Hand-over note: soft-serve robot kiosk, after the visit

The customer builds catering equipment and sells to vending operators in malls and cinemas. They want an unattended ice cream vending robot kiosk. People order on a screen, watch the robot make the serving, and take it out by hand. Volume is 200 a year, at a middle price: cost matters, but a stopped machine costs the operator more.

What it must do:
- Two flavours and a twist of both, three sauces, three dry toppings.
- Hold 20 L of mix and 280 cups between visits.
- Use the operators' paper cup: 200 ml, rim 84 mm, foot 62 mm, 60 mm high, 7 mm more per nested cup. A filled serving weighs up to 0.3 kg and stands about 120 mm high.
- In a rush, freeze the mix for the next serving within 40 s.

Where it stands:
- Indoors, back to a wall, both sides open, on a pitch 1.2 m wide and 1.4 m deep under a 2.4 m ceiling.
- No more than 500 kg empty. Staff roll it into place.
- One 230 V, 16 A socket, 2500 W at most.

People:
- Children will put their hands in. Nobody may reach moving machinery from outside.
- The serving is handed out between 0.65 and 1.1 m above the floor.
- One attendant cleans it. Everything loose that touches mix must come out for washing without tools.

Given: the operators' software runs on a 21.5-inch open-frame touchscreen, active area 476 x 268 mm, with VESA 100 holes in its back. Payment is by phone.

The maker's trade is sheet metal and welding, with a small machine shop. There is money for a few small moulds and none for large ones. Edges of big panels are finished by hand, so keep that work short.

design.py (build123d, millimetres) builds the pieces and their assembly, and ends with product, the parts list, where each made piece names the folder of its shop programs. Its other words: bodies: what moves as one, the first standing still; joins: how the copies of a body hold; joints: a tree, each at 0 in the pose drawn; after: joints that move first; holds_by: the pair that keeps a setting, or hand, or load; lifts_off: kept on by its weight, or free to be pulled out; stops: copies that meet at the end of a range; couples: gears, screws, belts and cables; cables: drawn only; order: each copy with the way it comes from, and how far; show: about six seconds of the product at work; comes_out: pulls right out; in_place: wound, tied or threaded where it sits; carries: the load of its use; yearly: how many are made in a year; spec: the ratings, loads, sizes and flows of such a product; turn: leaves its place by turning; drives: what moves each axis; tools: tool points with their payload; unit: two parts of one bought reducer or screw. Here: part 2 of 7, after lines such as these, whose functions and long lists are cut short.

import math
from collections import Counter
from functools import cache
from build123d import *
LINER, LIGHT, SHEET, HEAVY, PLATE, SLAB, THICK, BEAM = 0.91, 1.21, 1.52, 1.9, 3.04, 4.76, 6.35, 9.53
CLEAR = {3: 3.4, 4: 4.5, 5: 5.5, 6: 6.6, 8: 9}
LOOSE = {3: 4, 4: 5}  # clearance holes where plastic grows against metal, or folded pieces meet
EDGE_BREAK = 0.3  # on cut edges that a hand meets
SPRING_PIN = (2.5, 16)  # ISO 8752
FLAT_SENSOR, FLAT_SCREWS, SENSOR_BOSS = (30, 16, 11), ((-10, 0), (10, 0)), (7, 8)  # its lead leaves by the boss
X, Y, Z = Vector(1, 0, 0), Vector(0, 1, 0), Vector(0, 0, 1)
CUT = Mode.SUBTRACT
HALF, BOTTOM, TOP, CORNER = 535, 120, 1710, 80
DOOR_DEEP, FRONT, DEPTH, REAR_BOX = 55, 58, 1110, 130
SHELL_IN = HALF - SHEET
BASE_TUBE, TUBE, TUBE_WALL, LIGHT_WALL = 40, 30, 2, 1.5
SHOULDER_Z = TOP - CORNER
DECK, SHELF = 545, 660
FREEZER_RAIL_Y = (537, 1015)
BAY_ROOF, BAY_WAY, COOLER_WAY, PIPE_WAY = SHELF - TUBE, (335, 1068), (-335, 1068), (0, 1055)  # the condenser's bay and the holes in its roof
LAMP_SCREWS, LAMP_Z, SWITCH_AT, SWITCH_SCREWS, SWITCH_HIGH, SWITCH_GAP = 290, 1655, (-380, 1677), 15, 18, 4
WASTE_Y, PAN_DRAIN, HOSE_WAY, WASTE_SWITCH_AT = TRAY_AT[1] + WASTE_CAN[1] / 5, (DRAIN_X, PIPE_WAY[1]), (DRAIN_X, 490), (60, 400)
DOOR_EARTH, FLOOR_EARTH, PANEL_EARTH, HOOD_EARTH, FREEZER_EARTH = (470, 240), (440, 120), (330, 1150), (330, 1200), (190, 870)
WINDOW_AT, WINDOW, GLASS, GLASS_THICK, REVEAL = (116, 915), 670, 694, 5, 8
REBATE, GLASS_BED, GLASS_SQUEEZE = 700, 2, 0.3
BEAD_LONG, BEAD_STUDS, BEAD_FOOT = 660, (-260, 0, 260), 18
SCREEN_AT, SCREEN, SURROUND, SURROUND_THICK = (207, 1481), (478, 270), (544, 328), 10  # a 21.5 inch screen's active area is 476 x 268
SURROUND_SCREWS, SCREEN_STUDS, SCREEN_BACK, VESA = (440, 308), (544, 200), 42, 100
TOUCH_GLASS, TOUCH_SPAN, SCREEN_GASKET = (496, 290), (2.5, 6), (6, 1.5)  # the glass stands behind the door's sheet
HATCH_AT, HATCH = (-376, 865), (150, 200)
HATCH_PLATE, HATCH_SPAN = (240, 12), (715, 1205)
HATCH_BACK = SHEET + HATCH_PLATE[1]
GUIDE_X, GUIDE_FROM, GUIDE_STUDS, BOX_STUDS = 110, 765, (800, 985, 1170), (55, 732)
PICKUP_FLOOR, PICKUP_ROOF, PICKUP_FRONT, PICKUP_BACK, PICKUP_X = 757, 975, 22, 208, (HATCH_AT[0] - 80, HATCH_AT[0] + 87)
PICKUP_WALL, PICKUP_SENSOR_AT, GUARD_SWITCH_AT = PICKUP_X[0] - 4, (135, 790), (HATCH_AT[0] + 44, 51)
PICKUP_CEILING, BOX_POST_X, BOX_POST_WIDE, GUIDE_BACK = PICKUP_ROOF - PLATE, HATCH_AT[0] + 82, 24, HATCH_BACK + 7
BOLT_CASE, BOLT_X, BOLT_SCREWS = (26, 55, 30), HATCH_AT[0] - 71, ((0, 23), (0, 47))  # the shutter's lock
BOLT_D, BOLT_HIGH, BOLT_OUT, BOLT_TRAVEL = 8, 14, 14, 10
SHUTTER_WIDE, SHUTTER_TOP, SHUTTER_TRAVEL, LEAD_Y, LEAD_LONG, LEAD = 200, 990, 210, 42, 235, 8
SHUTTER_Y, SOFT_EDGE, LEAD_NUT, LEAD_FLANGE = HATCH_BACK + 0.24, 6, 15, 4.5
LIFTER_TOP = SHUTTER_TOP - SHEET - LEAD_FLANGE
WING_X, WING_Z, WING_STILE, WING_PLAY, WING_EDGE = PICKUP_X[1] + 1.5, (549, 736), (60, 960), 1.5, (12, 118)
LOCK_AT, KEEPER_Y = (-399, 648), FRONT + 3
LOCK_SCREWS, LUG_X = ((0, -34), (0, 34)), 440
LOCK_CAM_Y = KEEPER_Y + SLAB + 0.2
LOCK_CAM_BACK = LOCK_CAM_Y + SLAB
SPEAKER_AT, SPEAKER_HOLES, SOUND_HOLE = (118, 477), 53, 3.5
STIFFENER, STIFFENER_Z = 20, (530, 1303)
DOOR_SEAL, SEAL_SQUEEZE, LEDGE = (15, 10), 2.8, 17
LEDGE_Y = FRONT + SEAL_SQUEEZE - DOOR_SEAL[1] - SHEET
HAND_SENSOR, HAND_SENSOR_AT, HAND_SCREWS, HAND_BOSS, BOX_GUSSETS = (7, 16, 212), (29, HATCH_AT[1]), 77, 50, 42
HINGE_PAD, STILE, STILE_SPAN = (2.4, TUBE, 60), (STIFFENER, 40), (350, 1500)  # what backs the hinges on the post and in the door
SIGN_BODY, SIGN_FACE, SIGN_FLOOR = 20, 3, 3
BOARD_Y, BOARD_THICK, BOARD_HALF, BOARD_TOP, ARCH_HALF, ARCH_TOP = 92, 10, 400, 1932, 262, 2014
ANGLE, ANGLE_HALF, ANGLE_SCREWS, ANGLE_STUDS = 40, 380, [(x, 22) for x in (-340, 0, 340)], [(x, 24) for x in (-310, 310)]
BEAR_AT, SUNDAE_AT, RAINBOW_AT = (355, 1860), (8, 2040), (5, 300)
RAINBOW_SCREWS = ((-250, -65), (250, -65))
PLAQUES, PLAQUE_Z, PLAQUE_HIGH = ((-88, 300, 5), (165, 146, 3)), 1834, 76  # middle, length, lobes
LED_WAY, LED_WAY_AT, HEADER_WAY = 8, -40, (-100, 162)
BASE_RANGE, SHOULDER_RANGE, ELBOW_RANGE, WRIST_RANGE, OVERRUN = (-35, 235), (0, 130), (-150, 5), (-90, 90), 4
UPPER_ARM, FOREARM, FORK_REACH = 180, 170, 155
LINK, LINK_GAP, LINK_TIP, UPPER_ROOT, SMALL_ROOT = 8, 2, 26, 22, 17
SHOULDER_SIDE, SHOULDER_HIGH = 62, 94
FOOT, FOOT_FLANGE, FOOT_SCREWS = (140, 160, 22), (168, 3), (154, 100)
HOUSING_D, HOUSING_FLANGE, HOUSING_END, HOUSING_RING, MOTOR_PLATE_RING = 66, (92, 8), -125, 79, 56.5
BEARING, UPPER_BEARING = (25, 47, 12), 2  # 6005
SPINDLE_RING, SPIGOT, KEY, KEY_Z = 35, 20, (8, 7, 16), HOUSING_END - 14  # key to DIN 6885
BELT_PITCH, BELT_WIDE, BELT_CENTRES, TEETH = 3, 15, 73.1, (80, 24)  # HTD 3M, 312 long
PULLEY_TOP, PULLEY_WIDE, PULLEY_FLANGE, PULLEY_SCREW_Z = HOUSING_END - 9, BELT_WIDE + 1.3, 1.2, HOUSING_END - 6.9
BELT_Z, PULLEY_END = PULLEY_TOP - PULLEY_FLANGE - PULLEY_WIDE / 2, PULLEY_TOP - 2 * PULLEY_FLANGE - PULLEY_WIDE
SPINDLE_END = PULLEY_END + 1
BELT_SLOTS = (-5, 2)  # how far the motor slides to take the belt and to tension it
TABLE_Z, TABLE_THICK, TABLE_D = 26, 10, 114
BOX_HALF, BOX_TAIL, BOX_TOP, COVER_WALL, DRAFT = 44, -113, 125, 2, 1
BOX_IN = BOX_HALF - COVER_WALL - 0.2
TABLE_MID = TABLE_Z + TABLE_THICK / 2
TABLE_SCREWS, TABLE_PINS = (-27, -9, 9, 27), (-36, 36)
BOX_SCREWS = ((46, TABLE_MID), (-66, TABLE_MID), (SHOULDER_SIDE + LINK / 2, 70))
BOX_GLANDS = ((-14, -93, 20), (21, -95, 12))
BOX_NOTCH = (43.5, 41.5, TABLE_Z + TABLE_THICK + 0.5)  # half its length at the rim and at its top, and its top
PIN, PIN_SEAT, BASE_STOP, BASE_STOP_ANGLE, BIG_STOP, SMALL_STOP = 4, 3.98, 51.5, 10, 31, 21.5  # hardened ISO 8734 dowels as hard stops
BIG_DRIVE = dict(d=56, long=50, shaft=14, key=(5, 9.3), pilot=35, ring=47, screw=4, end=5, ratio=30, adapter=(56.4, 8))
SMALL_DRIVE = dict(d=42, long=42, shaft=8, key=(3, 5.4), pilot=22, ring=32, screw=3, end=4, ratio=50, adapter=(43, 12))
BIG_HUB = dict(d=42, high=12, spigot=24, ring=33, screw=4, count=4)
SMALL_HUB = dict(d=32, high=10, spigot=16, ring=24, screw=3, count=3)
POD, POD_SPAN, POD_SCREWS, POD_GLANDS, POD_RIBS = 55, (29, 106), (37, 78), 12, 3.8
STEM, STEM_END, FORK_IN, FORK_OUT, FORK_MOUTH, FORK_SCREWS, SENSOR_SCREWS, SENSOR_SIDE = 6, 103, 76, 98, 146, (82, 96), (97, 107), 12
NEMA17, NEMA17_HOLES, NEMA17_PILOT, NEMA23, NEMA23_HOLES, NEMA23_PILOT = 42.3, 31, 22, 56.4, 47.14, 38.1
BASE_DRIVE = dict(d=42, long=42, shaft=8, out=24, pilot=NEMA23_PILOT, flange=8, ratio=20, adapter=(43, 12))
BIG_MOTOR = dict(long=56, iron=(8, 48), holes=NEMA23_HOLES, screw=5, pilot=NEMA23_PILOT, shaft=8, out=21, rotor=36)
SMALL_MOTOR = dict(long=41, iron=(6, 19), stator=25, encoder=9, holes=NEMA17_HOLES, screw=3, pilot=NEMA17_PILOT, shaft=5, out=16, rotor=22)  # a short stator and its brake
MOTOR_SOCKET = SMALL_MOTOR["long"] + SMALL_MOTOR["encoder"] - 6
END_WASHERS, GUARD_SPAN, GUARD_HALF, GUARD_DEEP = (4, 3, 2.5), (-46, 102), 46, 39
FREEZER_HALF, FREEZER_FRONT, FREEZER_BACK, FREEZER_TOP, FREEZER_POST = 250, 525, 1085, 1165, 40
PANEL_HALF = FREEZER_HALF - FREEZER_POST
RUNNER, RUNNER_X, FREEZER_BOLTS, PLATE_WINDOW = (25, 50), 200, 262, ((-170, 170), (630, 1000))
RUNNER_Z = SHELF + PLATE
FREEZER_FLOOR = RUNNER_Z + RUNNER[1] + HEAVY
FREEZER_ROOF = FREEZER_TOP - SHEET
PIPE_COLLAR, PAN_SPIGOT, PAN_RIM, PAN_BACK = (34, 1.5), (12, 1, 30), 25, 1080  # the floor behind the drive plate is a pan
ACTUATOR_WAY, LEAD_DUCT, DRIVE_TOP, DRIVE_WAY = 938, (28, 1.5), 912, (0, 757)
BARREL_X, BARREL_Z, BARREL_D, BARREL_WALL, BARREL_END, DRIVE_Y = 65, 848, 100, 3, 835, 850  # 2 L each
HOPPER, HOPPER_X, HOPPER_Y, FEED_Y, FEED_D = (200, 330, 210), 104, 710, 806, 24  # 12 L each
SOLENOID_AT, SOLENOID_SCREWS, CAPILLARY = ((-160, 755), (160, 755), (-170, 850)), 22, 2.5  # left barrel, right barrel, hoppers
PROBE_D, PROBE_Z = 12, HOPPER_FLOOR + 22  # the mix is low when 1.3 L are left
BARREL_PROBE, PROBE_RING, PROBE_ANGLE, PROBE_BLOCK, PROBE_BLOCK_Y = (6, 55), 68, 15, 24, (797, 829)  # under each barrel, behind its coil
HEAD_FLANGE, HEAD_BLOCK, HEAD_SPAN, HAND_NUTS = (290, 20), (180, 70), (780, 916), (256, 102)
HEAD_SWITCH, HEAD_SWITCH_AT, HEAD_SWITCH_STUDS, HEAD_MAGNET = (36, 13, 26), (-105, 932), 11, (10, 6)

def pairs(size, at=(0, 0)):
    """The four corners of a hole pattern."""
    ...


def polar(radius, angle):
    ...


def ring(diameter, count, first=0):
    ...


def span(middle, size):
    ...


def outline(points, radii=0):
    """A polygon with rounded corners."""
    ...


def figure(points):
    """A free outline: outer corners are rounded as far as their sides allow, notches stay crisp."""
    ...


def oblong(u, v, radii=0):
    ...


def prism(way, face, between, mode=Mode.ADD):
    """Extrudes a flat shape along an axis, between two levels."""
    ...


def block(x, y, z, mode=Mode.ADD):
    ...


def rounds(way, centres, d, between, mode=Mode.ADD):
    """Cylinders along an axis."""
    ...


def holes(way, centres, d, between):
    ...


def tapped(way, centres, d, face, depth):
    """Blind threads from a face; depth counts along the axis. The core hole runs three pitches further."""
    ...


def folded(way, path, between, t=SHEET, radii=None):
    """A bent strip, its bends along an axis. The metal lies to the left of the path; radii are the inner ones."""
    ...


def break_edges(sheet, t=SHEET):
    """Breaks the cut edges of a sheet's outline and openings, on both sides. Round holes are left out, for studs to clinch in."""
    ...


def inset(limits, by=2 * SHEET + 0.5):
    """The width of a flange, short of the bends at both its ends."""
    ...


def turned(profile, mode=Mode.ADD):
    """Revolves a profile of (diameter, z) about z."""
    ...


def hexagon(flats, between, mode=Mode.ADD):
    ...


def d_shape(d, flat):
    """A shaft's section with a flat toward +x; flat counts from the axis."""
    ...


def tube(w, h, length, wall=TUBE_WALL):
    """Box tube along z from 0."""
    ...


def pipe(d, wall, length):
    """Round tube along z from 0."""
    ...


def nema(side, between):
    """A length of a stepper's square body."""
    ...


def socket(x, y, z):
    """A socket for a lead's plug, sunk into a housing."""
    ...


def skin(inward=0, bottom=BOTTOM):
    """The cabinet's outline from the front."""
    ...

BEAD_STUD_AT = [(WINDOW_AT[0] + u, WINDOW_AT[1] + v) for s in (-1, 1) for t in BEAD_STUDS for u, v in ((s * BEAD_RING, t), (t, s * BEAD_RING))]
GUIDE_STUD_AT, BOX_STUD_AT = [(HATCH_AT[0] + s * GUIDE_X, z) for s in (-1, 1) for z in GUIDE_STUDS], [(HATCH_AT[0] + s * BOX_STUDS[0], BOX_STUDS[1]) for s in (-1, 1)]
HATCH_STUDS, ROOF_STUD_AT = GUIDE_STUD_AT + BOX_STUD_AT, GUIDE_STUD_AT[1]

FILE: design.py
HAND_SCREW_AT = [(HAND_SENSOR_AT[0], HAND_SENSOR_AT[1] + z) for z in (-HAND_SCREWS, HAND_SCREWS)]
SCREEN_STUD_AT, SPEAKER_STUDS = pairs(SCREEN_STUDS, SCREEN_AT), pairs((SPEAKER_HOLES, SPEAKER_HOLES), SPEAKER_AT)


def make_door_face(brushed=True):
    wall = (0, SHEET)
    with BuildPart() as part:
        prism(Y, skin(), wall)
        for at, size in ((WINDOW_AT, (WINDOW, WINDOW)), (SCREEN_AT, (SCREEN[0] + 2, SCREEN[1] + 2)), (HATCH_AT, HATCH)):
            prism(Y, oblong(span(at[0], size[0]), span(at[1], size[1]), 2), wall, CUT)
        holes(Y, [LOCK_AT], 20.3, wall)
        holes(Y, [(LOCK_AT[0], LOCK_AT[1] + z) for _, z in LOCK_SCREWS], CLEAR[4], wall)
        holes(Y, [DOOR_EARTH], 6, wall)
        holes(Y, BEAD_STUD_AT + HATCH_STUDS + SCREEN_STUD_AT + SPEAKER_STUDS, 4, wall)  # for flush studs
        holes(Y, [(SPEAKER_AT[0] + u, SPEAKER_AT[1] + v) for u, v in [(0, 0)] + ring(17, 6) + ring(34, 12)], SOUND_HOLE, wall)
        holes(Y, pairs(SURROUND_SCREWS, SCREEN_AT), LOOSE[3], wall)
        holes(Y, [(RAINBOW_AT[0] + u, RAINBOW_AT[1] + v) for u, v in RAINBOW_SCREWS], LOOSE[4], wall)
        holes(Y, [(RAINBOW_AT[0], RAINBOW_AT[1] + LED_WAY_AT)], LED_WAY, wall)
        if brushed:
            break_edges(part)
            chamfer([edge for edge in part.edges().filter_by(GeomType.CIRCLE) if math.isclose(2 * edge.radius, SOUND_HOLE)], EDGE_BREAK)
    return part.part


def make_door_rim(brushed=True):
    """Half of the white band round the door."""
    with BuildPart() as part:
        folded(Y, [(0, TOP), (-HALF, TOP), (-HALF, BOTTOM), (0, BOTTOM)], span(0, DOOR_DEEP - SHEET), radii=[CORNER - SHEET, SHEET])
        if brushed:
            break_edges(part)
    return part.part


def inside_rim(wide, between):
    """A band that runs round the door, inside its rim."""
    for inward, mode in ((SHEET, Mode.ADD), (SHEET + wide, CUT)):
        prism(Y, oblong((inward - HALF, HALF - inward), (BOTTOM + inward, TOP - inward), (SHEET, SHEET, CORNER - inward, CORNER - inward)), between, mode)


def make_top_ledge():
    """Four ledges, welded inside the rim, make the flange that backs the door's seal."""
    with BuildPart() as part:
        inside_rim(LEDGE, (0, SHEET))
        block((-HALF, HALF), (0, SHEET), (BOTTOM, SHOULDER_Z), CUT)
    return part.part


def make_side_ledge():
    with BuildPart() as part:
        block(span(0, LEDGE), (0, SHEET), (BOTTOM + SHEET + LEDGE, SHOULDER_Z))
    return part.part


def make_bottom_ledge():
    with BuildPart() as part:
        prism(Y, oblong((-SHELL_IN, SHELL_IN), (BOTTOM + SHEET, BOTTOM + SHEET + LEDGE), (2, 2, 0, 0)), (0, SHEET))
    return part.part


def make_door_seal():
    """A foam strip, stuck on the ledges with its whole width. It presses on the frame, and holds the lock's cam against its keeper."""
    wide, deep = DOOR_SEAL
    with BuildPart() as part:
        inside_rim(wide, (LEDGE_Y + SHEET, LEDGE_Y + SHEET + deep))
    return part.part


def make_door_stile():
    """It backs the rim behind both hinges."""
    return tube(*STILE, STILE_SPAN[1] - STILE_SPAN[0], LIGHT_WALL)


def make_door_stiffener():
    return tube(STIFFENER, STIFFENER, 2 * SHELL_IN - STILE[0] - 0.5, LIGHT_WALL)


def make_door_lug():
    """It reaches under the front cross rail, so that the shut door can't be lifted off its hinges."""
    top, tip, stiffener = DECK - SHEET - TUBE - 2, FRONT + TUBE - 5, (SHEET + STIFFENER, STIFFENER_Z[0] - STIFFENER / 2)
    with BuildPart() as part:
        prism(X, outline([(SHEET, top - 60), (tip, top - 15), (tip, top), (stiffener[0] + 8, top), stiffener, (SHEET, stiffener[1])], [0, 4, 4, 3, 0, 0]), span(0, SLAB))
    return part.part


def make_switch_target():
    """The steel that the door switch senses."""
    face = FRONT - SWITCH_HIGH - SWITCH_GAP
    with BuildPart() as part:
        folded(Z, [(30, SHEET), (30, face), (-30, face), (-30, SHEET)], span(0, 24))
    return part.part


def make_window_reveal():
    with BuildPart() as part:
        prism(Y, oblong(span(0, REBATE), span(0, REBATE), 2), (0, REVEAL))
        prism(Y, oblong(span(0, WINDOW), span(0, WINDOW), 2), (0, REVEAL), CUT)
    return part.part


def make_window():
    with BuildPart() as part:
        block(span(0, GLASS), (0, GLASS_THICK), span(0, GLASS))
    return part.part


def make_window_gasket():
    with BuildPart() as part:
        block(span(0, REBATE), (-GLASS_BED, GLASS_THICK + GLASS_BED), span(0, REBATE))
        block(span(0, GLASS), (0, GLASS_THICK), span(0, GLASS), CUT)
        block(span(0, WINDOW + 4), (-GLASS_BED, GLASS_THICK + GLASS_BED), span(0, WINDOW + 4), CUT)
    return part.part


BEAD_HIGH = REVEAL + GLASS_THICK + 2 * (GLASS_BED - GLASS_SQUEEZE) + 4
BEAD = [(-BEAD_FOOT / 2, 0), (BEAD_FOOT / 2, 0), (BEAD_FOOT / 2, BEAD_HIGH), (-BEAD_FOOT / 2 - 14, BEAD_HIGH), (-BEAD_FOOT / 2 - 14, BEAD_HIGH - 4), (-BEAD_FOOT / 2, BEAD_HIGH - 4)]
GUIDE = [(-9.5, 0), (10, 0), (10, 7), (-18, 7), (-18, 2), (-9.5, 2)]


def make_glazing_bead():
    with BuildPart() as part:
        prism(Z, outline(BEAD), span(0, BEAD_LONG))
        holes(Y, [(0, z) for z in BEAD_STUDS], LOOSE[4], (0, BEAD_HIGH))
    return part.part


def make_screen_surround():
    with BuildPart() as part:
        prism(Y, oblong(span(0, SURROUND[0]), span(0, SURROUND[1]), 28), (-SURROUND_THICK, 0))
        prism(Y, oblong(span(0, SCREEN[0]), span(0, SCREEN[1]), 2), (-SURROUND_THICK, 0), CUT)
        tapped(Y, pairs(SURROUND_SCREWS), 3, 0, -6)
    return part.part


def make_screen_case():
    with BuildPart() as part:
        block(span(0, 515), (TOUCH_SPAN[1], SCREEN_BACK), span(0, 310))
        for x, z in pairs(SCREEN_STUDS):
            block(span(x, 30), (SHEET, 8), span(z, 24))
        holes(Y, pairs(SCREEN_STUDS), CLEAR[4], (0, 8))
        holes(Y, pairs((VESA, VESA)), 4, (SCREEN_BACK - 7, SCREEN_BACK))
        socket((120, 170), (24, 36), (-155, -147))
    return part.part


def make_screen_glass():
    with BuildPart() as part:
        prism(Y, oblong(span(0, TOUCH_GLASS[0]), span(0, TOUCH_GLASS[1]), 2), TOUCH_SPAN)
    return part.part


def make_screen_gasket():
    """Foam tape round the glass. It is drawn free: the screen's nuts squeeze it by a third against the door."""
    wide, thick = SCREEN_GASKET
    with BuildPart() as part:
        for inward, mode in ((0, Mode.ADD), (wide, CUT)):
            prism(Y, oblong(*[span(0, size - 2 * inward) for size in TOUCH_GLASS], 2), (TOUCH_SPAN[0] - thick, TOUCH_SPAN[0]), mode)
    return part.part


def make_computer():
    with BuildPart() as part:
        block(span(0, 150), (0, 3), span(0, VESA + 14))
        block(span(0, 150), (0, 32), span(0, VESA - 14))
        for x in range(-60, 61, 12):
            block(span(x, 5), (26, 32), span(0, VESA), CUT)
        holes(Y, pairs((VESA, VESA)), CLEAR[4], (0, 3))
        socket((67, 75), (8, 20), (-30, 30))
    return part.part


def make_speaker():
    with BuildPart() as part:
        prism(Z, oblong(span(0, 66), span(0, 66), 6), (0, 3))
        turned([(0, 3), (58, 3), (36, 19), (45, 19), (45, 33), (0, 33)])
        turned([(0, 0), (54, 0), (16, 14), (0, 11)], CUT)
        holes(Z, pairs((SPEAKER_HOLES, SPEAKER_HOLES)), CLEAR[4], (0, 3))
    return part.part


def make_lock_body():
    """Flush handle lock, built along z from the door's face inward."""
    with BuildPart() as part:
        prism(Z, oblong(span(0, 34), span(0, 92), 4), (-5, 0))
        prism(Z, oblong(span(0, 29), (-43, -9), 3), (-15, -5))
        prism(Z, oblong(span(0, 29), (-8, 43), 3), (-13, -5))
        rounds(Z, [(0, 0)], 20, (0, 18))
        holes(Z, [(0, 0)], 16.1, (-15, 12))
        holes(Z, [(0, 0)], 12.1, (0, 18))
        tapped(Z, LOCK_SCREWS, 4, 0, -8)  # two screws from inside keep it from being twisted
    return part.part


def make_lock_spindle():
    with BuildPart() as part:
        turned([(0, -14), (16, -14), (16, 11.95), (12, 11.95), (12, LOCK_CAM_Y), (0, LOCK_CAM_Y)])
        block(span(0, 8), span(0, 8), (LOCK_CAM_Y, LOCK_CAM_BACK - 0.3))
        holes(Z, [(0, 0)], 5, (LOCK_CAM_Y - 10, LOCK_CAM_BACK))
        block(span(0, 2), span(0, 9), (-14, -4), CUT)
    return part.part


def make_lock_nut():
    with BuildPart() as part:
        hexagon(27, (0, 5))
        holes(Z, [(0, 0)], 20, (0, 5))
    return part.part


def make_lock_cam():
    with BuildPart() as part:
        prism(Z, oblong((-45, 11), (-11, 11), (6, 10, 10, 6)), (0, SLAB))
        block(span(0, 8.2), span(0, 8.2), (0, SLAB), CUT)
    return part.part


def make_hatch_plate():
    wall = (SHEET, HATCH_BACK)
    with BuildPart() as part:
        prism(Y, oblong(span(HATCH_AT[0], HATCH_PLATE[0]), HATCH_SPAN, 4), wall)
        prism(Y, oblong(span(HATCH_AT[0], HATCH[0]), span(HATCH_AT[1], HATCH[1]), 2), wall, CUT)
        holes(Y, HATCH_STUDS, LOOSE[4], wall)
        holes(Y, [(BOLT_X, PICKUP_ROOF + BOLT_HIGH)], BOLT_D + 1, wall)  # takes the tip of the shutter's bolt
    return part.part


def make_shutter_guide():
    with BuildPart() as part:
        prism(Z, outline(GUIDE), span(0, HATCH_SPAN[1] - GUIDE_FROM))
        holes(Y, [(0, z - GUIDE_STUDS[1]) for z in GUIDE_STUDS], LOOSE[4], (0, 7))
    return part.part


def make_shutter():
    """Its forked tab only rests on the lead nut: it closes by its own weight of 11 N, and the motor can't press it on a hand. Shut, its left shoulder stands 1 under the lock's bolt."""
    x, tab = HATCH_AT[0], (SHUTTER_TOP - SHEET, SHUTTER_TOP)
    with BuildPart() as part:
        block(span(x, SHUTTER_WIDE), (SHUTTER_Y, SHUTTER_Y + SHEET), (PICKUP_FLOOR + SOFT_EDGE, SHUTTER_TOP - 6))
        folded(X, [(LEAD_Y + 16, SHUTTER_TOP), (SHUTTER_Y, SHUTTER_TOP), (SHUTTER_Y, SHUTTER_TOP - 20)], span(x, 110))
        holes(Z, [(x, LEAD_Y)], 12, tab)
        block(span(x, 12), (LEAD_Y, LEAD_Y + 20), tab, CUT)
    return part.part


def make_shutter_edge():
    back, foot = SHUTTER_Y + SHEET, PICKUP_FLOOR + SOFT_EDGE
    with BuildPart() as part:
        prism(X, outline([(SHUTTER_Y, PICKUP_FLOOR), (back + 3, PICKUP_FLOOR), (back + 3, foot + 7), (back, foot + 7), (back, foot), (SHUTTER_Y, foot)], [1.5, 1, 1, 0, 0, 0]), span(HATCH_AT[0], HATCH[0] + 2))
    return part.part


def make_shutter_wing():
    """It hangs below the pickup box while the hatch is shut, and rises with the shutter to close the box's side toward the arm."""
    (low, high), (stile, top), front, back = WING_Z, WING_STILE, SHUTTER_Y + SHEET, PICKUP_BACK - 3
    with BuildPart() as part:
        prism(X, outline([(front, low), (back, low), (back, high), (stile, high), (stile, top), (front, top)], [3, 3, 3, 8, 8, 0]), (WING_X, WING_X + SHEET))
    return part.part


def make_wing_edge():
    """It cushions the wing's top. Fully raised, the wing's metal stays 26 under the box's roof, clear of a finger."""
    (high, long), back, foot = WING_EDGE, WING_X + SHEET, WING_Z[1]
    with BuildPart() as part:
        prism(Y, outline([(WING_X, foot + high), (WING_X, foot), (back, foot), (back, foot - 7), (back + 3, foot - 7), (back + 3, foot + high)], [2, 0, 0, 0, 1, 2]), (WING_STILE[0] + 8, WING_STILE[0] + 8 + long))
    return part.part


def make_wing_guide():
    """It backs the wing's rear edge against a push; the shutter's guide backs the front edge."""
    x = WING_X + SHEET + WING_PLAY
    with BuildPart() as part:
        folded(Z, [(x - 30, PICKUP_BACK), (x, PICKUP_BACK), (x, PICKUP_BACK - 20)], (WING_Z[1] - 45, PICKUP_ROOF - 5))
    return part.part


def make_lifter():
    """Its front edge runs along the shutter and keeps the lead nut from turning; its feet end the stroke on the pickup box's roof."""
    web = (LIFTER_TOP - SHEET, LIFTER_TOP)
    with BuildPart() as part:
        folded(Y, [(25, PICKUP_ROOF), (25, LIFTER_TOP), (-25, LIFTER_TOP), (-25, PICKUP_ROOF)], (SHUTTER_Y + SHEET + 0.5 - LEAD_Y, 16))
        holes(Z, [(0, 0)], 9, web)
        holes(Z, ring(16, 2), CLEAR[3], web)
    return part.part


def make_pickup_box():
    """Floor, left wall and back; the fork comes in through the right side, over the shutter's wing."""
    under, wall = PICKUP_FLOOR - SHEET, (PICKUP_WALL, PICKUP_WALL + SHEET)
    with BuildPart() as part:
        folded(X, [(HATCH_BACK + SHEET, HATCH_SPAN[0]), (HATCH_BACK + SHEET, under), (PICKUP_BACK, under), (PICKUP_BACK, PICKUP_CEILING)], PICKUP_X)
        folded(Y, [(PICKUP_WALL, PICKUP_CEILING), (PICKUP_WALL, under), (PICKUP_X[0] + 10, under)], (PICKUP_FRONT, PICKUP_BACK - 4))
        holes(Y, BOX_STUD_AT, CLEAR[4], (HATCH_BACK, HATCH_BACK + SHEET))
        holes(X, HAND_SCREW_AT + [(PICKUP_SENSOR_AT[0] + y, PICKUP_SENSOR_AT[1]) for y, _ in FLAT_SCREWS], CLEAR[3], wall)
        holes(X, [(HAND_SENSOR_AT[0], HAND_SENSOR_AT[1] + HAND_BOSS), PICKUP_SENSOR_AT], SENSOR_BOSS[0] + 1, wall)
    return part.part


def make_box_post():
    """It props the roof's free corner and carries the light curtain's receiver."""
    with BuildPart() as part:
        block((BOX_POST_X, BOX_POST_X + PLATE), (PICKUP_FRONT, PICKUP_FRONT + BOX_POST_WIDE), (PICKUP_FLOOR, PICKUP_CEILING))
        holes(X, HAND_SCREW_AT, CLEAR[3], (BOX_POST_X, BOX_POST_X + PLATE))
    return part.part


def make_box_roof():
    """A plate on both walls and the post, with an ear that ties it to the door. It carries the lock and the guard switch, and stops the lifter."""
    wall, ear, bridge = (PICKUP_CEILING, PICKUP_ROOF), span(ROOF_STUD_AT[0], 20), (GUIDE_BACK + 12, GUIDE_BACK + 40)
    with BuildPart() as part:
        prism(Z, oblong((PICKUP_WALL, PICKUP_X[1]), (PICKUP_FRONT, PICKUP_BACK), 2), wall)
        block((ear[0], PICKUP_WALL), bridge, wall)
        folded(X, [(GUIDE_BACK, ROOF_STUD_AT[1] + 12), (GUIDE_BACK, PICKUP_CEILING), (bridge[1], PICKUP_CEILING)], ear, PLATE)
        holes(Y, [ROOF_STUD_AT], CLEAR[4], (GUIDE_BACK, GUIDE_BACK + PLATE))
        holes(Z, [(GUARD_SWITCH_AT[0], GUARD_SWITCH_AT[1] + y) for y, _ in FLAT_SCREWS] + [(BOLT_X, PICKUP_FRONT + y) for _, y in BOLT_SCREWS], CLEAR[3], wall)
        prism(Z, oblong((BOX_POST_X - HAND_SENSOR[0], BOX_POST_X), (0, HAND_SENSOR_AT[0] + 4), 3), wall, CUT)  # for the receiver's lead
    return part.part


def make_shutter_lock():
    """Its spring holds the bolt out, over the shutter and into the hatch plate; the coil draws it only while an order is handed out."""
    (wide, long, high), axis = BOLT_CASE, [(0, BOLT_HIGH)]
    with BuildPart() as part:
        prism(Y, oblong(span(0, wide), (0, high), 2), (0, long))
        holes(Y, axis, BOLT_D + 0.1, (0, 20))
        holes(Y, axis, 12.2, (20, 25 + BOLT_TRAVEL))
        holes(Z, BOLT_SCREWS, 3, (0, 5.5))
        socket((-6, 6), (long - 6, long), span(BOLT_HIGH, 6))
    return part.part


def make_shutter_bolt():
    with BuildPart() as part:
        rounds(Y, [(0, BOLT_HIGH)], BOLT_D, (-BOLT_OUT, 20))
        chamfer(part.edges().filter_by(GeomType.CIRCLE).sort_by(Axis.Y)[0], 1)
        rounds(Y, [(0, BOLT_HIGH)], 12, (20, 25))
    return part.part


def make_box_gusset():
    """Under the pickup box's floor, against a leaning hand."""
    y, z, low, end = HATCH_BACK + SHEET, PICKUP_FLOOR - SHEET, HATCH_SPAN[0] + 2, PICKUP_BACK - 30
    with BuildPart() as part:
        prism(X, outline([(y, low), (y + 8, low), (end, z - 6), (end, z), (y + 3, z), (y, z - 3)], [0, 4, 3, 0, 0, 0]), span(0, SHEET))
    return part.part


def make_hand_sensor(receiver=False):
    """Sender and receiver face each other across the hatch, from below its sill to above its top, just behind the shutter. The receiver's lead leaves at its end."""
    thick, wide, long = HAND_SENSOR
    with BuildPart() as part:
        prism(X, oblong(span(0, wide), span(0, long), 2), (0, thick))
        if receiver:
            rounds(Z, [(thick / 2, 0)], 5, (-long / 2 - SENSOR_BOSS[1], -long / 2))
        else:
            rounds(X, [(0, HAND_BOSS)], SENSOR_BOSS[0], (-SENSOR_BOSS[1], 0))
        holes(X, [(0, -HAND_SCREWS), (0, HAND_SCREWS)], 3, (0, 5.5))
        block((thick - 0.5, thick), (1 - wide / 2, 6 - wide / 2), span(0, HATCH[1] + 6), CUT)  # window
    return part.part


def make_shutter_bracket():
    shelf = (-PLATE, 0)
    with BuildPart() as part:
        folded(X, [(SHEET, 45), (SHEET, -PLATE), (LEAD_Y + 24, -PLATE)], (-26, 26), PLATE)
        holes(Z, [(0, LEAD_Y)], NEMA17_PILOT + 0.3, shelf)
        block(span(0, NEMA17_PILOT + 0.3), (LEAD_Y, LEAD_Y + 30), shelf, CUT)
        holes(Z, pairs((NEMA17_HOLES, NEMA17_HOLES), (0, LEAD_Y)), CLEAR[3], shelf)
    return part.part


def make_lead_motor():
    with BuildPart() as part:
        nema(NEMA17, (0, 40))
        rounds(Z, [(0, 0)], NEMA17_PILOT, (-2, 0))
        holes(Z, [(0, 0)], 8.1, (-2, 30))
        holes(Z, pairs((NEMA17_HOLES, NEMA17_HOLES)), 3, (0, 5.5))
        socket((15, 22), (-8, 8), (32, 37))
    return part.part


def make_lead_screw():
    with BuildPart() as part:
        rounds(Z, [(0, 0)], 8, (-LEAD_LONG, 29.9))
    return part.part


def make_lead_nut():
    with BuildPart() as part:
        turned([(8.1, 0), (22, 0), (22, LEAD_FLANGE), (10.2, LEAD_FLANGE), (10.2, LEAD_NUT), (8.1, LEAD_NUT)])
        holes(Z, ring(16, 4), 3, (0, LEAD_FLANGE))
    return part.part


# ================================================================ Signs
def make_sign_body(points, pocket, screws=()):
    """A light box: built on z = 0, its pocket open toward +z."""
    with BuildPart() as part:
        prism(Z, figure(points), (0, SIGN_BODY))
        prism(Z, outline(pocket, 10), (SIGN_FLOOR, SIGN_BODY), CUT)
        holes(Z, [(0, LED_WAY_AT)], LED_WAY, (0, SIGN_FLOOR))
        if screws:
            tapped(Z, screws, 4, 0, 10)
    return part.part


def make_sign_face(points):
    with BuildPart() as part:
        prism(Z, figure(points), (0, SIGN_FACE))
    return part.part


def make_plaque(length, lobes):
    """The raised ground of a word."""
    with BuildSketch() as shape:
        with GridLocations(length / lobes - 2, 0, lobes, 1):
            RectangleRounded(length / lobes + 8, PLAQUE_HIGH, 20)
    with BuildPart() as part:
        prism(Z, shape.sketch, (0, SIGN_BODY))
    return part.part


def make_led_panel():
    with BuildPart() as part:
        block((-35, 35), (0, 40), (0, 2))
        with Locations((0, 20, 3)), GridLocations(24, 20, 3, 2):
            Cylinder(5, 2)
    return part.part

def make_header_board():
    wall = (BOARD_Y, BOARD_Y + BOARD_THICK)
    with BuildSketch() as shape:
        with BuildLine():
            Polyline((-ARCH_HALF, BOARD_TOP), (-BOARD_HALF, BOARD_TOP), (-BOARD_HALF, TOP + 60), (25 - BOARD_HALF, TOP + 1), (BOARD_HALF - 25, TOP + 1), (BOARD_HALF, TOP + 60), (BOARD_HALF, BOARD_TOP), (ARCH_HALF, BOARD_TOP))
            ThreePointArc((ARCH_HALF, BOARD_TOP), (0, ARCH_TOP), (-ARCH_HALF, BOARD_TOP))
        make_face()
    with BuildPart() as part:
        prism(Y, shape.sketch, wall)
        holes(Y, [(x, TOP + z) for x, z in ANGLE_SCREWS], 4, wall)
        holes(Y, [(s * BEAR_AT[0], BEAR_AT[1] + LED_WAY_AT) for s in (-1, 1)] + [(SUNDAE_AT[0], SUNDAE_AT[1] + LED_WAY_AT)], LED_WAY, wall)
    return part.part


def make_header_angle():
    with BuildPart() as part:
        prism(X, outline([(0, 0), (ANGLE, 0), (ANGLE, 3), (3, 3), (3, ANGLE), (0, ANGLE)]), (-ANGLE_HALF, ANGLE_HALF))
        holes(Y, ANGLE_SCREWS, LOOSE[4], (0, 3))
        holes(Z, ANGLE_STUDS, CLEAR[6], (0, 3))
    return part.part


# ================================================================ Arm
# Foot and base drive are built about the base axis from the deck. A link lies between z = -LINK and 0 with x along it;
# the drive that it carries stands on z = 0, and the next link lies at -z.
def make_foot():
    w, d, high = FOOT
    with BuildPart() as part:
        prism(Z, oblong(span(0, FOOT_FLANGE[0]), span(0, d), 5), (0, FOOT_FLANGE[1]))
        prism(Z, oblong(span(0, w), span(0, d), 4), (0, high))
        holes(Z, [(0, 0)], HOUSING_D, (0, high))
        holes(Z, [(0, 0)], HOUSING_FLANGE[0] + 0.6, (high - HOUSING_FLANGE[1], high))
        prism(Z, oblong((0, 8), (-d, 8 - d / 2), 3.6), (FOOT_FLANGE[1], high), CUT)  # notch that marks the base axis's zero
        holes(Z, ring(HOUSING_RING, 4, 45), 4, (0, high))
        holes(Z, pairs(FOOT_SCREWS), CLEAR[5], (0, high))
        holes(Z, [polar(BASE_STOP, BASE_STOP_ANGLE)], PIN_SEAT, (0, high))
    return part.part


def make_bearing_housing():
    seat, wide = BEARING[1] - 0.02, BEARING[2]  # a light press on the outer rings
    (flange, thick), top, body = HOUSING_FLANGE, FOOT[2], HOUSING_D - 0.04
    with BuildPart() as part:
        turned([(seat + 1, top), (flange - 1, top), (flange, top - 0.5), (flange, top - thick), (body, top - thick), (body, HOUSING_END + 1), (body - 2, HOUSING_END),
                (seat + 1, HOUSING_END), (seat, HOUSING_END + 0.5), (seat, HOUSING_END + wide), (seat - 5, HOUSING_END + wide), (seat - 5, UPPER_BEARING), (seat, UPPER_BEARING), (seat, top - 0.5)])
        holes(Z, ring(HOUSING_RING, 4, 45), CLEAR[4], (top - thick, top))
        tapped(Z, ring(MOTOR_PLATE_RING, 4, 45), 4, HOUSING_END, 9)
    return part.part


def make_bearing_ring(outer):
    bore, seat, wide = BEARING
    return pipe(seat, (seat - 32.1) / 2, wide) if outer else pipe(32, (32 - bore) / 2, wide)


def make_spindle():
    bore, free, wide = BEARING[0] + 0.01, BEARING[0] - 0.01, BEARING[2]  # k5 in the upper bearing, g6 below it
    seat, spigot = UPPER_BEARING + wide, SPIGOT - 0.03
    with BuildPart() as part:
        turned([(0, TABLE_Z + 5), (spigot - 1, TABLE_Z + 5), (spigot, TABLE_Z + 4.5), (spigot, TABLE_Z), (43, TABLE_Z), (44, TABLE_Z - 0.5), (44, seat + 2), (30, seat + 2),
                (30, seat), (bore, seat), (bore, UPPER_BEARING), (free, UPPER_BEARING - 1), (free, SPINDLE_END + 1), (free - 1.5, SPINDLE_END), (0, SPINDLE_END)])
        holes(Z, ring(SPINDLE_RING, 4, 45), 4, (seat + 2, TABLE_Z))
        holes(Z, [(SPINDLE_RING / 2, 0)], SPRING_PIN[0], (seat + 2, TABLE_Z))
        tapped(Z, [(0, 0)], 6, SPINDLE_END, 14)
        prism(X, oblong(span(0, KEY[0]), span(KEY_Z, KEY[2]), KEY[0] / 2), (BEARING[0] / 2 - 4, bore), CUT)
    return part.part


def make_bearing_spacer():
    """It takes the end screw's force from one inner ring to the other, past the balls."""
    return pipe(30, 2.25, UPPER_BEARING - HOUSING_END - BEARING[2])


def make_key():
    with BuildPart() as part:
        prism(X, oblong(span(0, KEY[0]), span(0, KEY[2]), KEY[0] / 2), (0, KEY[1]))
    return part.part


def pulley_d(teeth):
    return teeth * BELT_PITCH / math.pi - 0.76


def pulley(teeth, hub, hub_top):
    """A flanged HTD 3M pulley with its hub upward."""
    low, high = span(BELT_Z, PULLEY_WIDE)
    rounds(Z, [(0, 0)], pulley_d(teeth), (low, high))
    holes(Z, ring(pulley_d(teeth) - 0.6, teeth), 1.9, (low, high))
    rounds(Z, [(0, 0)], pulley_d(teeth) + 4, (PULLEY_END, low))
    rounds(Z, [(0, 0)], pulley_d(teeth) + 4, (high, PULLEY_TOP))
    rounds(Z, [(0, 0)], hub, (high, hub_top))


def make_big_pulley():
    with BuildPart() as part:
        pulley(TEETH[0], 35, HOUSING_END - 1.5)
        rounds(Z, [(0, 0)], 31.5, (HOUSING_END - 2, HOUSING_END))
        holes(Z, [(0, 0)], BEARING[0] + 0.02, (PULLEY_END, 0))
        block((0, BEARING[0] / 2 + 3.1), span(0, KEY[0]), (PULLEY_END, 0), CUT)
    return part.part


def make_small_pulley():
    with BuildPart() as part:
        pulley(TEETH[1], 18, HOUSING_END - 2.5)
        holes(Z, [(0, 0)], 8.02, (PULLEY_END, 0))
        holes(X, [(0, PULLEY_SCREW_Z)], 4, (0, 14))
    return part.part


def taper(r0, r1, length):
    """Two circles on the x axis and the tangents between them."""
    lean = 90 + math.degrees(math.asin((r1 - r0) / length))
    (a, b), (c, d) = polar(r0, lean), polar(r1, lean)
    with BuildSketch() as sketch:
        with BuildLine():
            ThreePointArc((a, b), (-r0, 0), (a, -b))
            Line((a, -b), (length + c, -d))
            ThreePointArc((length + c, -d), (length + r1, 0), (length + c, d))
            Line((length + c, d), (a, b))
        make_face()
    return sketch.sketch


def make_belt():  # its teeth are left off
    big, small = (pulley_d(n) / 2 for n in TEETH)
    with BuildPart() as part:
        prism(Z, taper(big + 1.2, small + 1.2, BELT_CENTRES), span(BELT_Z, BELT_WIDE))
        prism(Z, taper(big, small, BELT_CENTRES), span(BELT_Z, BELT_WIDE), CUT)
    return part.part


GUARD_SCREWS = [(GUARD_SPAN[0] - 10, 0), (GUARD_SPAN[1] + 10, 0)]


def make_belt_guard():
    """A pan under the motor plate, its top at z = 0."""
    left, right = GUARD_SPAN
    with BuildPart() as part:
        folded(Y, [(left - 18, -SHEET), (left, -SHEET), (left, -GUARD_DEEP), (right, -GUARD_DEEP), (right, -SHEET), (right + 18, -SHEET)], inset((-GUARD_HALF, GUARD_HALF)))
        folded(X, [(-GUARD_HALF, -1), (-GUARD_HALF, -GUARD_DEEP), (GUARD_HALF, -GUARD_DEEP), (GUARD_HALF, -1)], inset(GUARD_SPAN))
        holes(Z, GUARD_SCREWS, CLEAR[4], (-SHEET, 0))
    return part.part


def make_motor_plate():
    wall = (HOUSING_END - SLAB, HOUSING_END)
    with BuildPart() as part:
        prism(Z, oblong((GUARD_SPAN[0] - 18, GUARD_SPAN[1] + 18), (-GUARD_HALF, GUARD_HALF), 6), wall)
        holes(Z, GUARD_SCREWS, 4, wall)
        holes(Z, [(0, 0)], 43, wall)
        holes(Z, ring(MOTOR_PLATE_RING, 4, 45), CLEAR[4], wall)
        for (x, y), d in [((BELT_CENTRES, 0), NEMA23_PILOT + 0.4)] + [(p, CLEAR[5]) for p in pairs((NEMA23_HOLES, NEMA23_HOLES), (BELT_CENTRES, 0))]:
            prism(Z, oblong((x + BELT_SLOTS[0] - d / 2, x + BELT_SLOTS[1] + d / 2), span(y, d), d / 2), wall, CUT)
    return part.part


def rotor_room(motor):
    """The stator's bore, with the bearing bores at both its ends."""
    holes(Z, [(0, 0)], motor["rotor"] + 0.4, motor["iron"])
    holes(Z, [(0, 0)], motor["shaft"] + 0.1, (-2, motor["long"] - 1))


def make_rotor(motor):
    d, long = motor["shaft"], motor["long"]
    with BuildPart() as part:
        rounds(Z, [(0, 0)], motor["rotor"], inset(motor["iron"], 0.1))
        rounds(Z, [(0, 0)], d, (-3, long - 1.1))
        prism(Z, d_shape(d, d / 2 - 0.5), (-motor["out"], -3))
    return part.part


def make_big_motor():
    """A NEMA 23 stator with its brake and encoder."""
    long = BIG_MOTOR["long"]
    with BuildPart() as part:
        nema(NEMA23, (5, long))
        with Locations((0, 0, 5 + long / 2)), GridLocations(NEMA23, NEMA23, 2, 2):
            Box(19, 19, long, mode=CUT)
        prism(Z, oblong(span(0, NEMA23), span(0, NEMA23), 4), (0, 5))
        rounds(Z, [(0, 0)], NEMA23_PILOT, (-1.6, 0))
        rounds(Z, [(0, 0)], 54, (long, long + 20))
        rounds(Z, [(0, 0)], 44, (long + 20, long + 32))
        socket((-10, 10), (-4, 4), (long + 25, long + 32))
        rotor_room(BIG_MOTOR)
        holes(Z, pairs((NEMA23_HOLES, NEMA23_HOLES)), 5.1, (0, 5))
    return part.part


def make_turntable():
    wall, tail = (TABLE_Z, TABLE_Z + TABLE_THICK), BOX_TAIL + BOX_HALF - BOX_IN
    with BuildSketch() as shape:
        add(oblong((-BOX_IN, BOX_IN), (tail, SHOULDER_SIDE), (4, 4, 0, 0)))
        Circle(TABLE_D / 2)
        fillet([v for v in shape.vertices() if abs(v.Y) < TABLE_D / 2], 5.5)
    with BuildSketch() as track:  # the base axis's stop pin runs in this groove
        SlotArc(CenterArc((0, 0), BASE_STOP, BASE_STOP_ANGLE - BASE_RANGE[1] - OVERRUN, BASE_RANGE[1] - BASE_RANGE[0] + 2 * OVERRUN), PIN + 1.6)
    with BuildPart() as part:
        prism(Z, shape.sketch, wall)
        prism(Z, track.sketch, (TABLE_Z, TABLE_Z + 2.5), CUT)
        holes(Z, [(0, 0)], SPIGOT, wall)
        holes(Z, ring(SPINDLE_RING, 4, 45), CLEAR[4], wall)
        holes(Z, [(SPINDLE_RING / 2, 0)], SPRING_PIN[0], wall)
        tapped(Y, [(x, TABLE_MID) for x in TABLE_SCREWS], 4, SHOULDER_SIDE, -9.5)
        holes(Y, [(x, TABLE_MID) for x in TABLE_PINS], SPRING_PIN[0], (SHOULDER_SIDE - 10, SHOULDER_SIDE))
        for side in (-1, 1):
            tapped(X, BOX_SCREWS[:2], 3, side * BOX_IN, -side * 7)
    return part.part


def stop_pins(limits, radius, root, lean):
    """Where the two dowels stand that the next link's flanks meet, just past its range."""
    flank = lean + math.degrees(math.asin((root + PIN / 2) / radius)) + OVERRUN
    return [polar(radius, limits[0] - flank), polar(radius, limits[1] + flank)]


SHOULDER_STOPS = stop_pins(SHOULDER_RANGE, BIG_STOP, UPPER_ROOT, math.degrees(math.asin((LINK_TIP - UPPER_ROOT) / UPPER_ARM)))
ELBOW_STOPS = stop_pins(ELBOW_RANGE, SMALL_STOP, SMALL_ROOT, math.degrees(math.asin((LINK_TIP - SMALL_ROOT) / FOREARM)))
WRIST_STOPS = stop_pins(WRIST_RANGE, SMALL_STOP, SMALL_ROOT, math.degrees(math.asin((STEM - SMALL_ROOT) / 45)))


def drive_seat(x, drive, stops):
    """Pilot bore, counterbored screw holes and stop pin holes for a gearbox."""
    shifted, screw = lambda points: [(x + u, v) for u, v in points], drive["screw"]
    holes(Z, [(x, 0)], drive["pilot"], (-LINK, 0))
    holes(Z, shifted(ring(drive["ring"], 4)), CLEAR[screw], (-LINK, 0))
    holes(Z, shifted(ring(drive["ring"], 4)), 2 * screw, (-LINK, screw + 0.2 - LINK))
    holes(Z, shifted(stops), PIN_SEAT, (-LINK, 0))


def hub_holes(hub):
    return ring(hub["ring"], hub["count"], 180 / hub["count"])


def hub_pin(hub):
    """Where the spring pin stands that clocks a link on its hub."""
    return polar(hub["ring"] / 2, 360 / hub["count"])


def hub_seat(hub):
    holes(Z, [(0, 0)], hub["spigot"], (-LINK, 0))
    holes(Z, hub_holes(hub), hub["screw"], (-LINK, 0))
    holes(Z, [hub_pin(hub)], SPRING_PIN[0], (-LINK, 0))


def make_shoulder_plate():
    low, top = TABLE_Z - SHOULDER_HIGH, BOX_TOP - BOX_HALF + BOX_IN - SHOULDER_HIGH
    wide, narrow = (BOX_IN - narrowing(z - low - TABLE_THICK) for z in (low, top))  # the edges follow the cover's draft
    with BuildPart() as part:
        prism(Z, outline([(-wide, low), (wide, low), (narrow, top), (-narrow, top)], (0, 0, 4, 4)), (-LINK, 0))
        drive_seat(0, BIG_DRIVE, SHOULDER_STOPS)
        holes(Z, [(x, TABLE_MID - SHOULDER_HIGH) for x in TABLE_SCREWS], CLEAR[4], (-LINK, 0))
        holes(Z, [(x, TABLE_MID - SHOULDER_HIGH) for x in TABLE_PINS], SPRING_PIN[0], (-LINK, 0))
        for side in (-1, 1):
            tapped(X, [(BOX_SCREWS[2][1] - SHOULDER_HIGH, -LINK / 2)], 3, side * BOX_IN, -side * 8)
    return part.part


def make_upper_link():
    with BuildPart() as part:
        prism(Z, taper(UPPER_ROOT, LINK_TIP, UPPER_ARM), (-LINK, 0))
        hub_seat(BIG_HUB)
        drive_seat(UPPER_ARM, SMALL_DRIVE, ELBOW_STOPS)
    return part.part


def make_forearm():
    with BuildPart() as part:
        prism(Z, taper(SMALL_ROOT, LINK_TIP, FOREARM), (-LINK, 0))
        hub_seat(SMALL_HUB)
        drive_seat(FOREARM, SMALL_DRIVE, WRIST_STOPS)
    return part.part


def make_wrist_link():
    with BuildPart() as part:
        prism(Z, taper(SMALL_ROOT, STEM, 45), (-LINK, 0))
        prism(Z, oblong((0, STEM_END), (-STEM, STEM), (0, 4, 0, 0)), (-LINK, 0))
        hub_seat(SMALL_HUB)
        tapped(Y, [(x, -LINK / 2) for x in FORK_SCREWS], 3, STEM, -6.5)
    return part.part


def make_cup_fork():
    """Built flat about the cup's axis, its tail toward -x. The cup hangs in it by its taper, and leaves by the mouth once the fork is lowered."""
    mid, prong, tail = (FORK_IN + FORK_OUT) / 4, (FORK_OUT - FORK_IN) / 2, FORK_SCREWS[0] - 8 - FORK_REACH
    with BuildSketch() as shape:
        SlotArc(CenterArc((0, 0), mid, FORK_MOUTH / 2, 360 - FORK_MOUTH), prong)
        add(outline([(tail, -LINK / 2 - 1), polar(FORK_OUT / 2, -128), (-FORK_IN / 3, 0), polar(FORK_OUT / 2, 128), (tail, LINK / 2 + 1)]))
        Circle(FORK_IN / 2, mode=CUT)
    with BuildPart() as part:
        prism(Z, shape.sketch, (0, SLAB))
        holes(Z, [(x - FORK_REACH, 0) for x in FORK_SCREWS] + [(x - FORK_REACH, -SENSOR_SIDE) for x in SENSOR_SCREWS], CLEAR[3], (0, SLAB))
        holes(Z, [(sum(SENSOR_SCREWS) / 2 - FORK_REACH, SENSOR_SIDE)], CLEAR[3], (0, SLAB))  # for a cable tie
    return part.part


def make_cup_sensor():
    with BuildPart() as part:
        prism(Z, oblong((-10, 10), (-5.5, 5.5), 2), (-14, 0))
        rounds(X, [(0, -8)], 6, (10, 11))  # lens
        rounds(Y, [(0, -8)], 10, (-12, -5))
        holes(Z, [(x - sum(SENSOR_SCREWS) / 2, 0) for x in SENSOR_SCREWS], 3, (-6, 0))
    return part.part


def make_hub(hub, drive):
    bore, spigot, end = drive["shaft"], hub["spigot"] - 0.03, -LINK - hub["high"]
    with BuildPart() as part:
        turned([(bore + 0.6, 0), (spigot - 1, 0), (spigot, -0.5), (spigot, -LINK), (hub["d"], -LINK), (hub["d"], end + 1), (hub["d"] - 2, end), (bore + 0.6, end), (bore, end + 0.3), (bore, -0.3)])
        block((0, drive["key"][1]), span(0, drive["key"][0]), (end, 0), CUT)  # keyway to DIN 6885
        holes(Z, hub_holes(hub), CLEAR[hub["screw"]], (end, -LINK))
        holes(Z, [hub_pin(hub)], SPRING_PIN[0], (end, -LINK))
    return part.part


def make_gearbox(drive, motor):
    """A planetary gearbox's housing with its motor adapter."""
    d, length, (side, thick) = drive["d"], drive["long"], drive["adapter"]
    with BuildPart() as part:
        turned([(0, -2), (drive["pilot"] - 0.03, -2), (drive["pilot"] - 0.03, 0), (d, 0), (d, 8), (d - 2, 8), (d - 2, length - thick), (0, length - thick)])
        prism(Z, oblong(span(0, side), span(0, side), 7 if side < 50 else 4), (length - thick, length))
        for z in (14, 22):  # seams between the stages
            turned([(d - 2.8, z), (d, z), (d, z + 0.8), (d - 2.8, z + 0.8)], CUT)
        if drive is BASE_DRIVE:
            prism(Z, oblong(span(0, NEMA23), span(0, NEMA23), 4), (0, drive["flange"]))
            holes(Z, pairs((NEMA23_HOLES, NEMA23_HOLES)), 5, (0, drive["flange"]))
        else:
            holes(Z, ring(drive["ring"], 4), drive["screw"], (0, 2.5 * drive["screw"]))
        holes(Z, [(0, 0)], drive["shaft"] + 4.1, (-2, 16))
        holes(Z, [(0, 0)], d - 12, (14, length - thick))  # the ring gear
        holes(Z, [(0, 0)], motor["shaft"] + 6.1, (length - thick, length - 3))
        holes(Z, [(0, 0)], motor["shaft"] + 1, (length - 3, length))
        holes(Z, [(0, 0)], motor["pilot"] + 0.05, (length - 2, length))
        holes(Z, pairs((motor["holes"], motor["holes"])), motor["screw"], (length - thick, length))
        if drive is SMALL_DRIVE:
            holes(Y, [(0, POD_SCREWS[0])], 3, (NEMA17 / 2 - 6, NEMA17))
    return part.part


def make_sun(motor):
    """The gearbox's input pinion: its D-bore slides on the motor's shaft and is bonded with retaining compound."""
    d = motor["shaft"]
    with BuildPart() as part:
        rounds(Z, [(0, 0)], d + 6, (-motor["out"] - 1, -3.1))
        prism(Z, d_shape(d + 0.04, d / 2 - 0.48), (-motor["out"] - 1, 0), CUT)
    return part.part


def carrier(drive, motor, face):
    """A planet carrier's profile, from the sun's pocket to the journal; face is the level of the gearbox's front."""
    d, pocket = drive["d"] - 12.4, motor["shaft"] + 6.4
    front, back, sun = face + 14.05, face + drive["long"] - drive["adapter"][1] - 0.05, face + drive["long"] - motor["out"] - 1.1
    return [(0, sun), (pocket, sun), (pocket, back), (d, back), (d, front), (drive["shaft"] + 3.98, front), (drive["shaft"] + 3.98, face - 2)]


def make_output(drive, hub, motor):
    """The planet carrier with its keyed shaft, in the frame of the link that it drives."""
    d, (wide, tip), end = drive["shaft"] - 0.02, drive["key"], 1 - LINK - hub["high"]
    with BuildPart() as part:
        turned([*carrier(drive, motor, LINK + LINK_GAP)[:-1], (d + 4, 0), (d, 0), (d, end + 0.5), (d - 1, end), (0, end)])
        prism(X, oblong(span(0, wide), (end + 2, -2), wide / 2), (0, tip - 0.2))
        holes(Z, [(0, 0)], drive["end"], (end, end + 11))
    return part.part


def make_base_output():
    """The planet carrier with a flat on its shaft for the pulley's set screw."""
    d = BASE_DRIVE["shaft"]
    with BuildPart() as part:
        turned([*carrier(BASE_DRIVE, SMALL_MOTOR, 0), (0, -2)])
        prism(Z, d_shape(d, d / 2 - 0.5), (-BASE_DRIVE["out"], -2))
    return part.part


def make_small_motor():
    """A short NEMA 17 stator, its brake and its encoder; four tie screws hold it on the gearbox. It is ordered with a tapped hole for the cover,
    and with a socket straight under each of the cover's fittings: one takes the leads that arrive, the other those that go on to the next joint."""
    long, stator, end = SMALL_MOTOR["long"], SMALL_MOTOR["stator"], SMALL_MOTOR["long"] + SMALL_MOTOR["encoder"]
    with BuildPart() as part:
        nema(NEMA17, (0, stator))
        nema(NEMA17 - 0.8, (stator, stator + 0.5))
        nema(NEMA17, (stator + 0.5, long))
        rounds(Z, [(0, 0)], NEMA17_PILOT, (-1.6, 0))
        rounds(Z, [(0, 0)], 36, (long, end))
        prism(Z, oblong((-19, 19), (-11.5, 11.5), 2), (long, end))
        rotor_room(SMALL_MOTOR)
        holes(Z, pairs((NEMA17_HOLES, NEMA17_HOLES)), 3.2, (0, long))
        holes(Y, [(0, POD_SCREWS[1] - SMALL_DRIVE["long"])], 3, (NEMA17 / 2 - 6, NEMA17))
        for x in (-POD_GLANDS, POD_GLANDS):
            socket(span(x, 9), span(0, 19), (MOTOR_SOCKET, end))
    return part.part


def narrowing(rise):
    """What a moulded wall leans in over a height."""
    return rise * math.tan(math.radians(DRAFT))


def motor_cover_form(wall=0):
    """The cover's outside, or a wall's thickness within it its inside."""
    with BuildPart() as part:
        with BuildSketch(Plane.XY.offset(POD_SPAN[0])):
            RectangleRounded(POD - 2 * wall, POD - 2 * wall, 13.5 - wall)
        extrude(amount=POD_SPAN[1] - POD_SPAN[0] - wall, taper=DRAFT)
        fillet(part.edges().group_by(Axis.Z)[-1], 4 - wall)
    return part.part


def make_motor_cover(drilled=True):
    low, high = POD_SPAN
    with BuildPart() as part:
        add(motor_cover_form())
        add(motor_cover_form(COVER_WALL), mode=CUT)
        with BuildPart():  # ribs that seat on the motor and its adapter, either side of the screws
            with BuildSketch(Plane.XY.offset(low)):
                for side, play in ((1, 0), (-1, 0.2)):
                    for x in (-POD_RIBS, POD_RIBS):
                        add(oblong(span(x, 1.2), (side * (SMALL_DRIVE["adapter"][0] / 2 + 0.15 + play), side * POD / 2)))
            extrude(amount=high - low - 1, taper=-0.52)
            add(motor_cover_form(COVER_WALL / 2), mode=Mode.INTERSECT)
        holes(Z, [(-POD_GLANDS, 0), (POD_GLANDS, 0)], 12.4, (high - COVER_WALL, high))
        if drilled:
            holes(Y, [(0, z) for z in POD_SCREWS], CLEAR[3], (0, POD))
    return part.part


def base_cover_form(wall=0):
    """The cover's outside, or a wall's thickness within it its inside; it is open toward the shoulder plate."""
    with BuildPart() as part:
        with BuildSketch(Plane.XY.offset(TABLE_Z)):
            add(oblong((wall - BOX_HALF, BOX_HALF - wall), (BOX_TAIL + wall, SHOULDER_SIDE + LINK + wall)))
        extrude(amount=BOX_TOP - TABLE_Z - wall, taper=DRAFT)
        fillet([e for e in part.edges() if e.center().Z > TABLE_Z + 1 and e.center().Y < SHOULDER_SIDE], 5.5 - wall)
    return part.part


def base_cover_notch():
    """It clears the turntable's disc."""
    wide, narrow, top = BOX_NOTCH
    return outline([(-wide, TABLE_Z), (wide, TABLE_Z), (narrow, top), (-narrow, top)], [0, 0, 2, 2])


def make_base_cover(drilled=True):
    with BuildPart() as part:
        add(base_cover_form())
        add(base_cover_form(COVER_WALL), mode=CUT)
        prism(X, base_cover_notch(), (-BOX_HALF, BOX_HALF), CUT)
        if drilled:
            for x, y, thread in BOX_GLANDS:
                holes(Z, [(x, y)], thread + 0.5, (BOX_TOP - COVER_WALL, BOX_TOP))
            holes(X, BOX_SCREWS, CLEAR[3], (-BOX_HALF, BOX_HALF))
    return part.part


# ================================================================ Freezer
BARRELS = [(-BARREL_X, BARREL_Z), (BARREL_X, BARREL_Z)]
SOLENOID_SCREW_AT = [(x, z + side * SOLENOID_SCREWS) for x, z in SOLENOID_AT for side in (-1, 1)]
PROBES = [(-HOPPER_X, PROBE_Z), (HOPPER_X, PROBE_Z)]
BARREL_PROBES = [(x + u, z + v) for (x, z), side in zip(BARRELS, (-1, 1)) for u, v in [polar(PROBE_RING, side * PROBE_ANGLE - 90)]]
HEAD_MAGNET_AT, HEAD_STUD_AT = (HEAD_SWITCH_AT[0], FREEZER_FRONT - HEAD_FLANGE[1] / 2), [(HEAD_SWITCH_AT[0] + s * HEAD_SWITCH_STUDS, HEAD_SWITCH_AT[1]) for s in (-1, 1)]
FREEZER_BOLT_AT = [(x, y) for y in FREEZER_RAIL_Y for x in (-FREEZER_BOLTS, FREEZER_BOLTS)]


def make_freezer_plate():
    with BuildPart() as part:
        prism(Z, oblong(span(0, 2 * FREEZER_BOLTS + 26), (FREEZER_FRONT + 3, FREEZER_BACK), 4), (SHELF, RUNNER_Z))
        holes(Z, FREEZER_BOLT_AT, 7.5, (SHELF, RUNNER_Z))
        holes(Z, [PIPE_WAY, PAN_DRAIN], 30, (SHELF, RUNNER_Z))
        prism(Z, oblong(*PLATE_WINDOW, 20), (SHELF, RUNNER_Z), CUT)  # between the runners
    return part.part


def make_plinth_strip():
    with BuildPart() as part:
        prism(Y, oblong((2 - FREEZER_HALF, FREEZER_HALF - 2), (RUNNER_Z, RUNNER_Z + 40), (0, 0, 2, 2)), (FREEZER_FRONT + 6, FREEZER_FRONT + 6 + SHEET))
    return part.part


def make_runner():
    return tube(*RUNNER, FREEZER_BACK - FREEZER_FRONT - 30)


def make_freezer_floor():
    wall = (FREEZER_FLOOR - HEAVY, FREEZER_FLOOR)
    with BuildPart() as part:
        prism(Z, oblong((-FREEZER_HALF, FREEZER_HALF), (FREEZER_FRONT, FREEZER_BACK), 3), wall)
        holes(Z, [PIPE_WAY], PIPE_COLLAR[0] - 2 * PIPE_COLLAR[1], wall)
        holes(Z, [PAN_DRAIN], PAN_SPIGOT[0] + 0.2, wall)
    return part.part


def make_pan_rim():
    """With the sides and the drive plate it makes a pan, which drains condensate and what a worn seal lets by into the waste can."""
    with BuildPart() as part:
        block((-PANEL_HALF, PANEL_HALF), (PAN_BACK - SHEET, PAN_BACK), (FREEZER_FLOOR, FREEZER_FLOOR + PAN_RIM))
    return part.part


def make_pipe_collar():
    return pipe(*PIPE_COLLAR, PAN_RIM)


def make_pan_spigot():
    return pipe(*PAN_SPIGOT)


def make_freezer_post():
    return tube(FREEZER_POST, FREEZER_POST, FREEZER_ROOF - FREEZER_FLOOR)


def make_freezer_front():
    wall = (FREEZER_FRONT, FREEZER_FRONT + PLATE)
    with BuildPart() as part:
        block((-PANEL_HALF, PANEL_HALF), wall, (FREEZER_FLOOR, FREEZER_ROOF))
        holes(Y, BARRELS, BARREL_D + 0.3, wall)
        holes(Y, [(0, ACTUATOR_WAY)], 20, wall)  # for the actuators' leads
    return part.part


def make_freezer_side():
    with BuildPart() as part:
        block((0, SHEET), (FREEZER_FRONT + FREEZER_POST, FREEZER_BACK - FREEZER_POST), (FREEZER_FLOOR, FREEZER_ROOF))
    return part.part
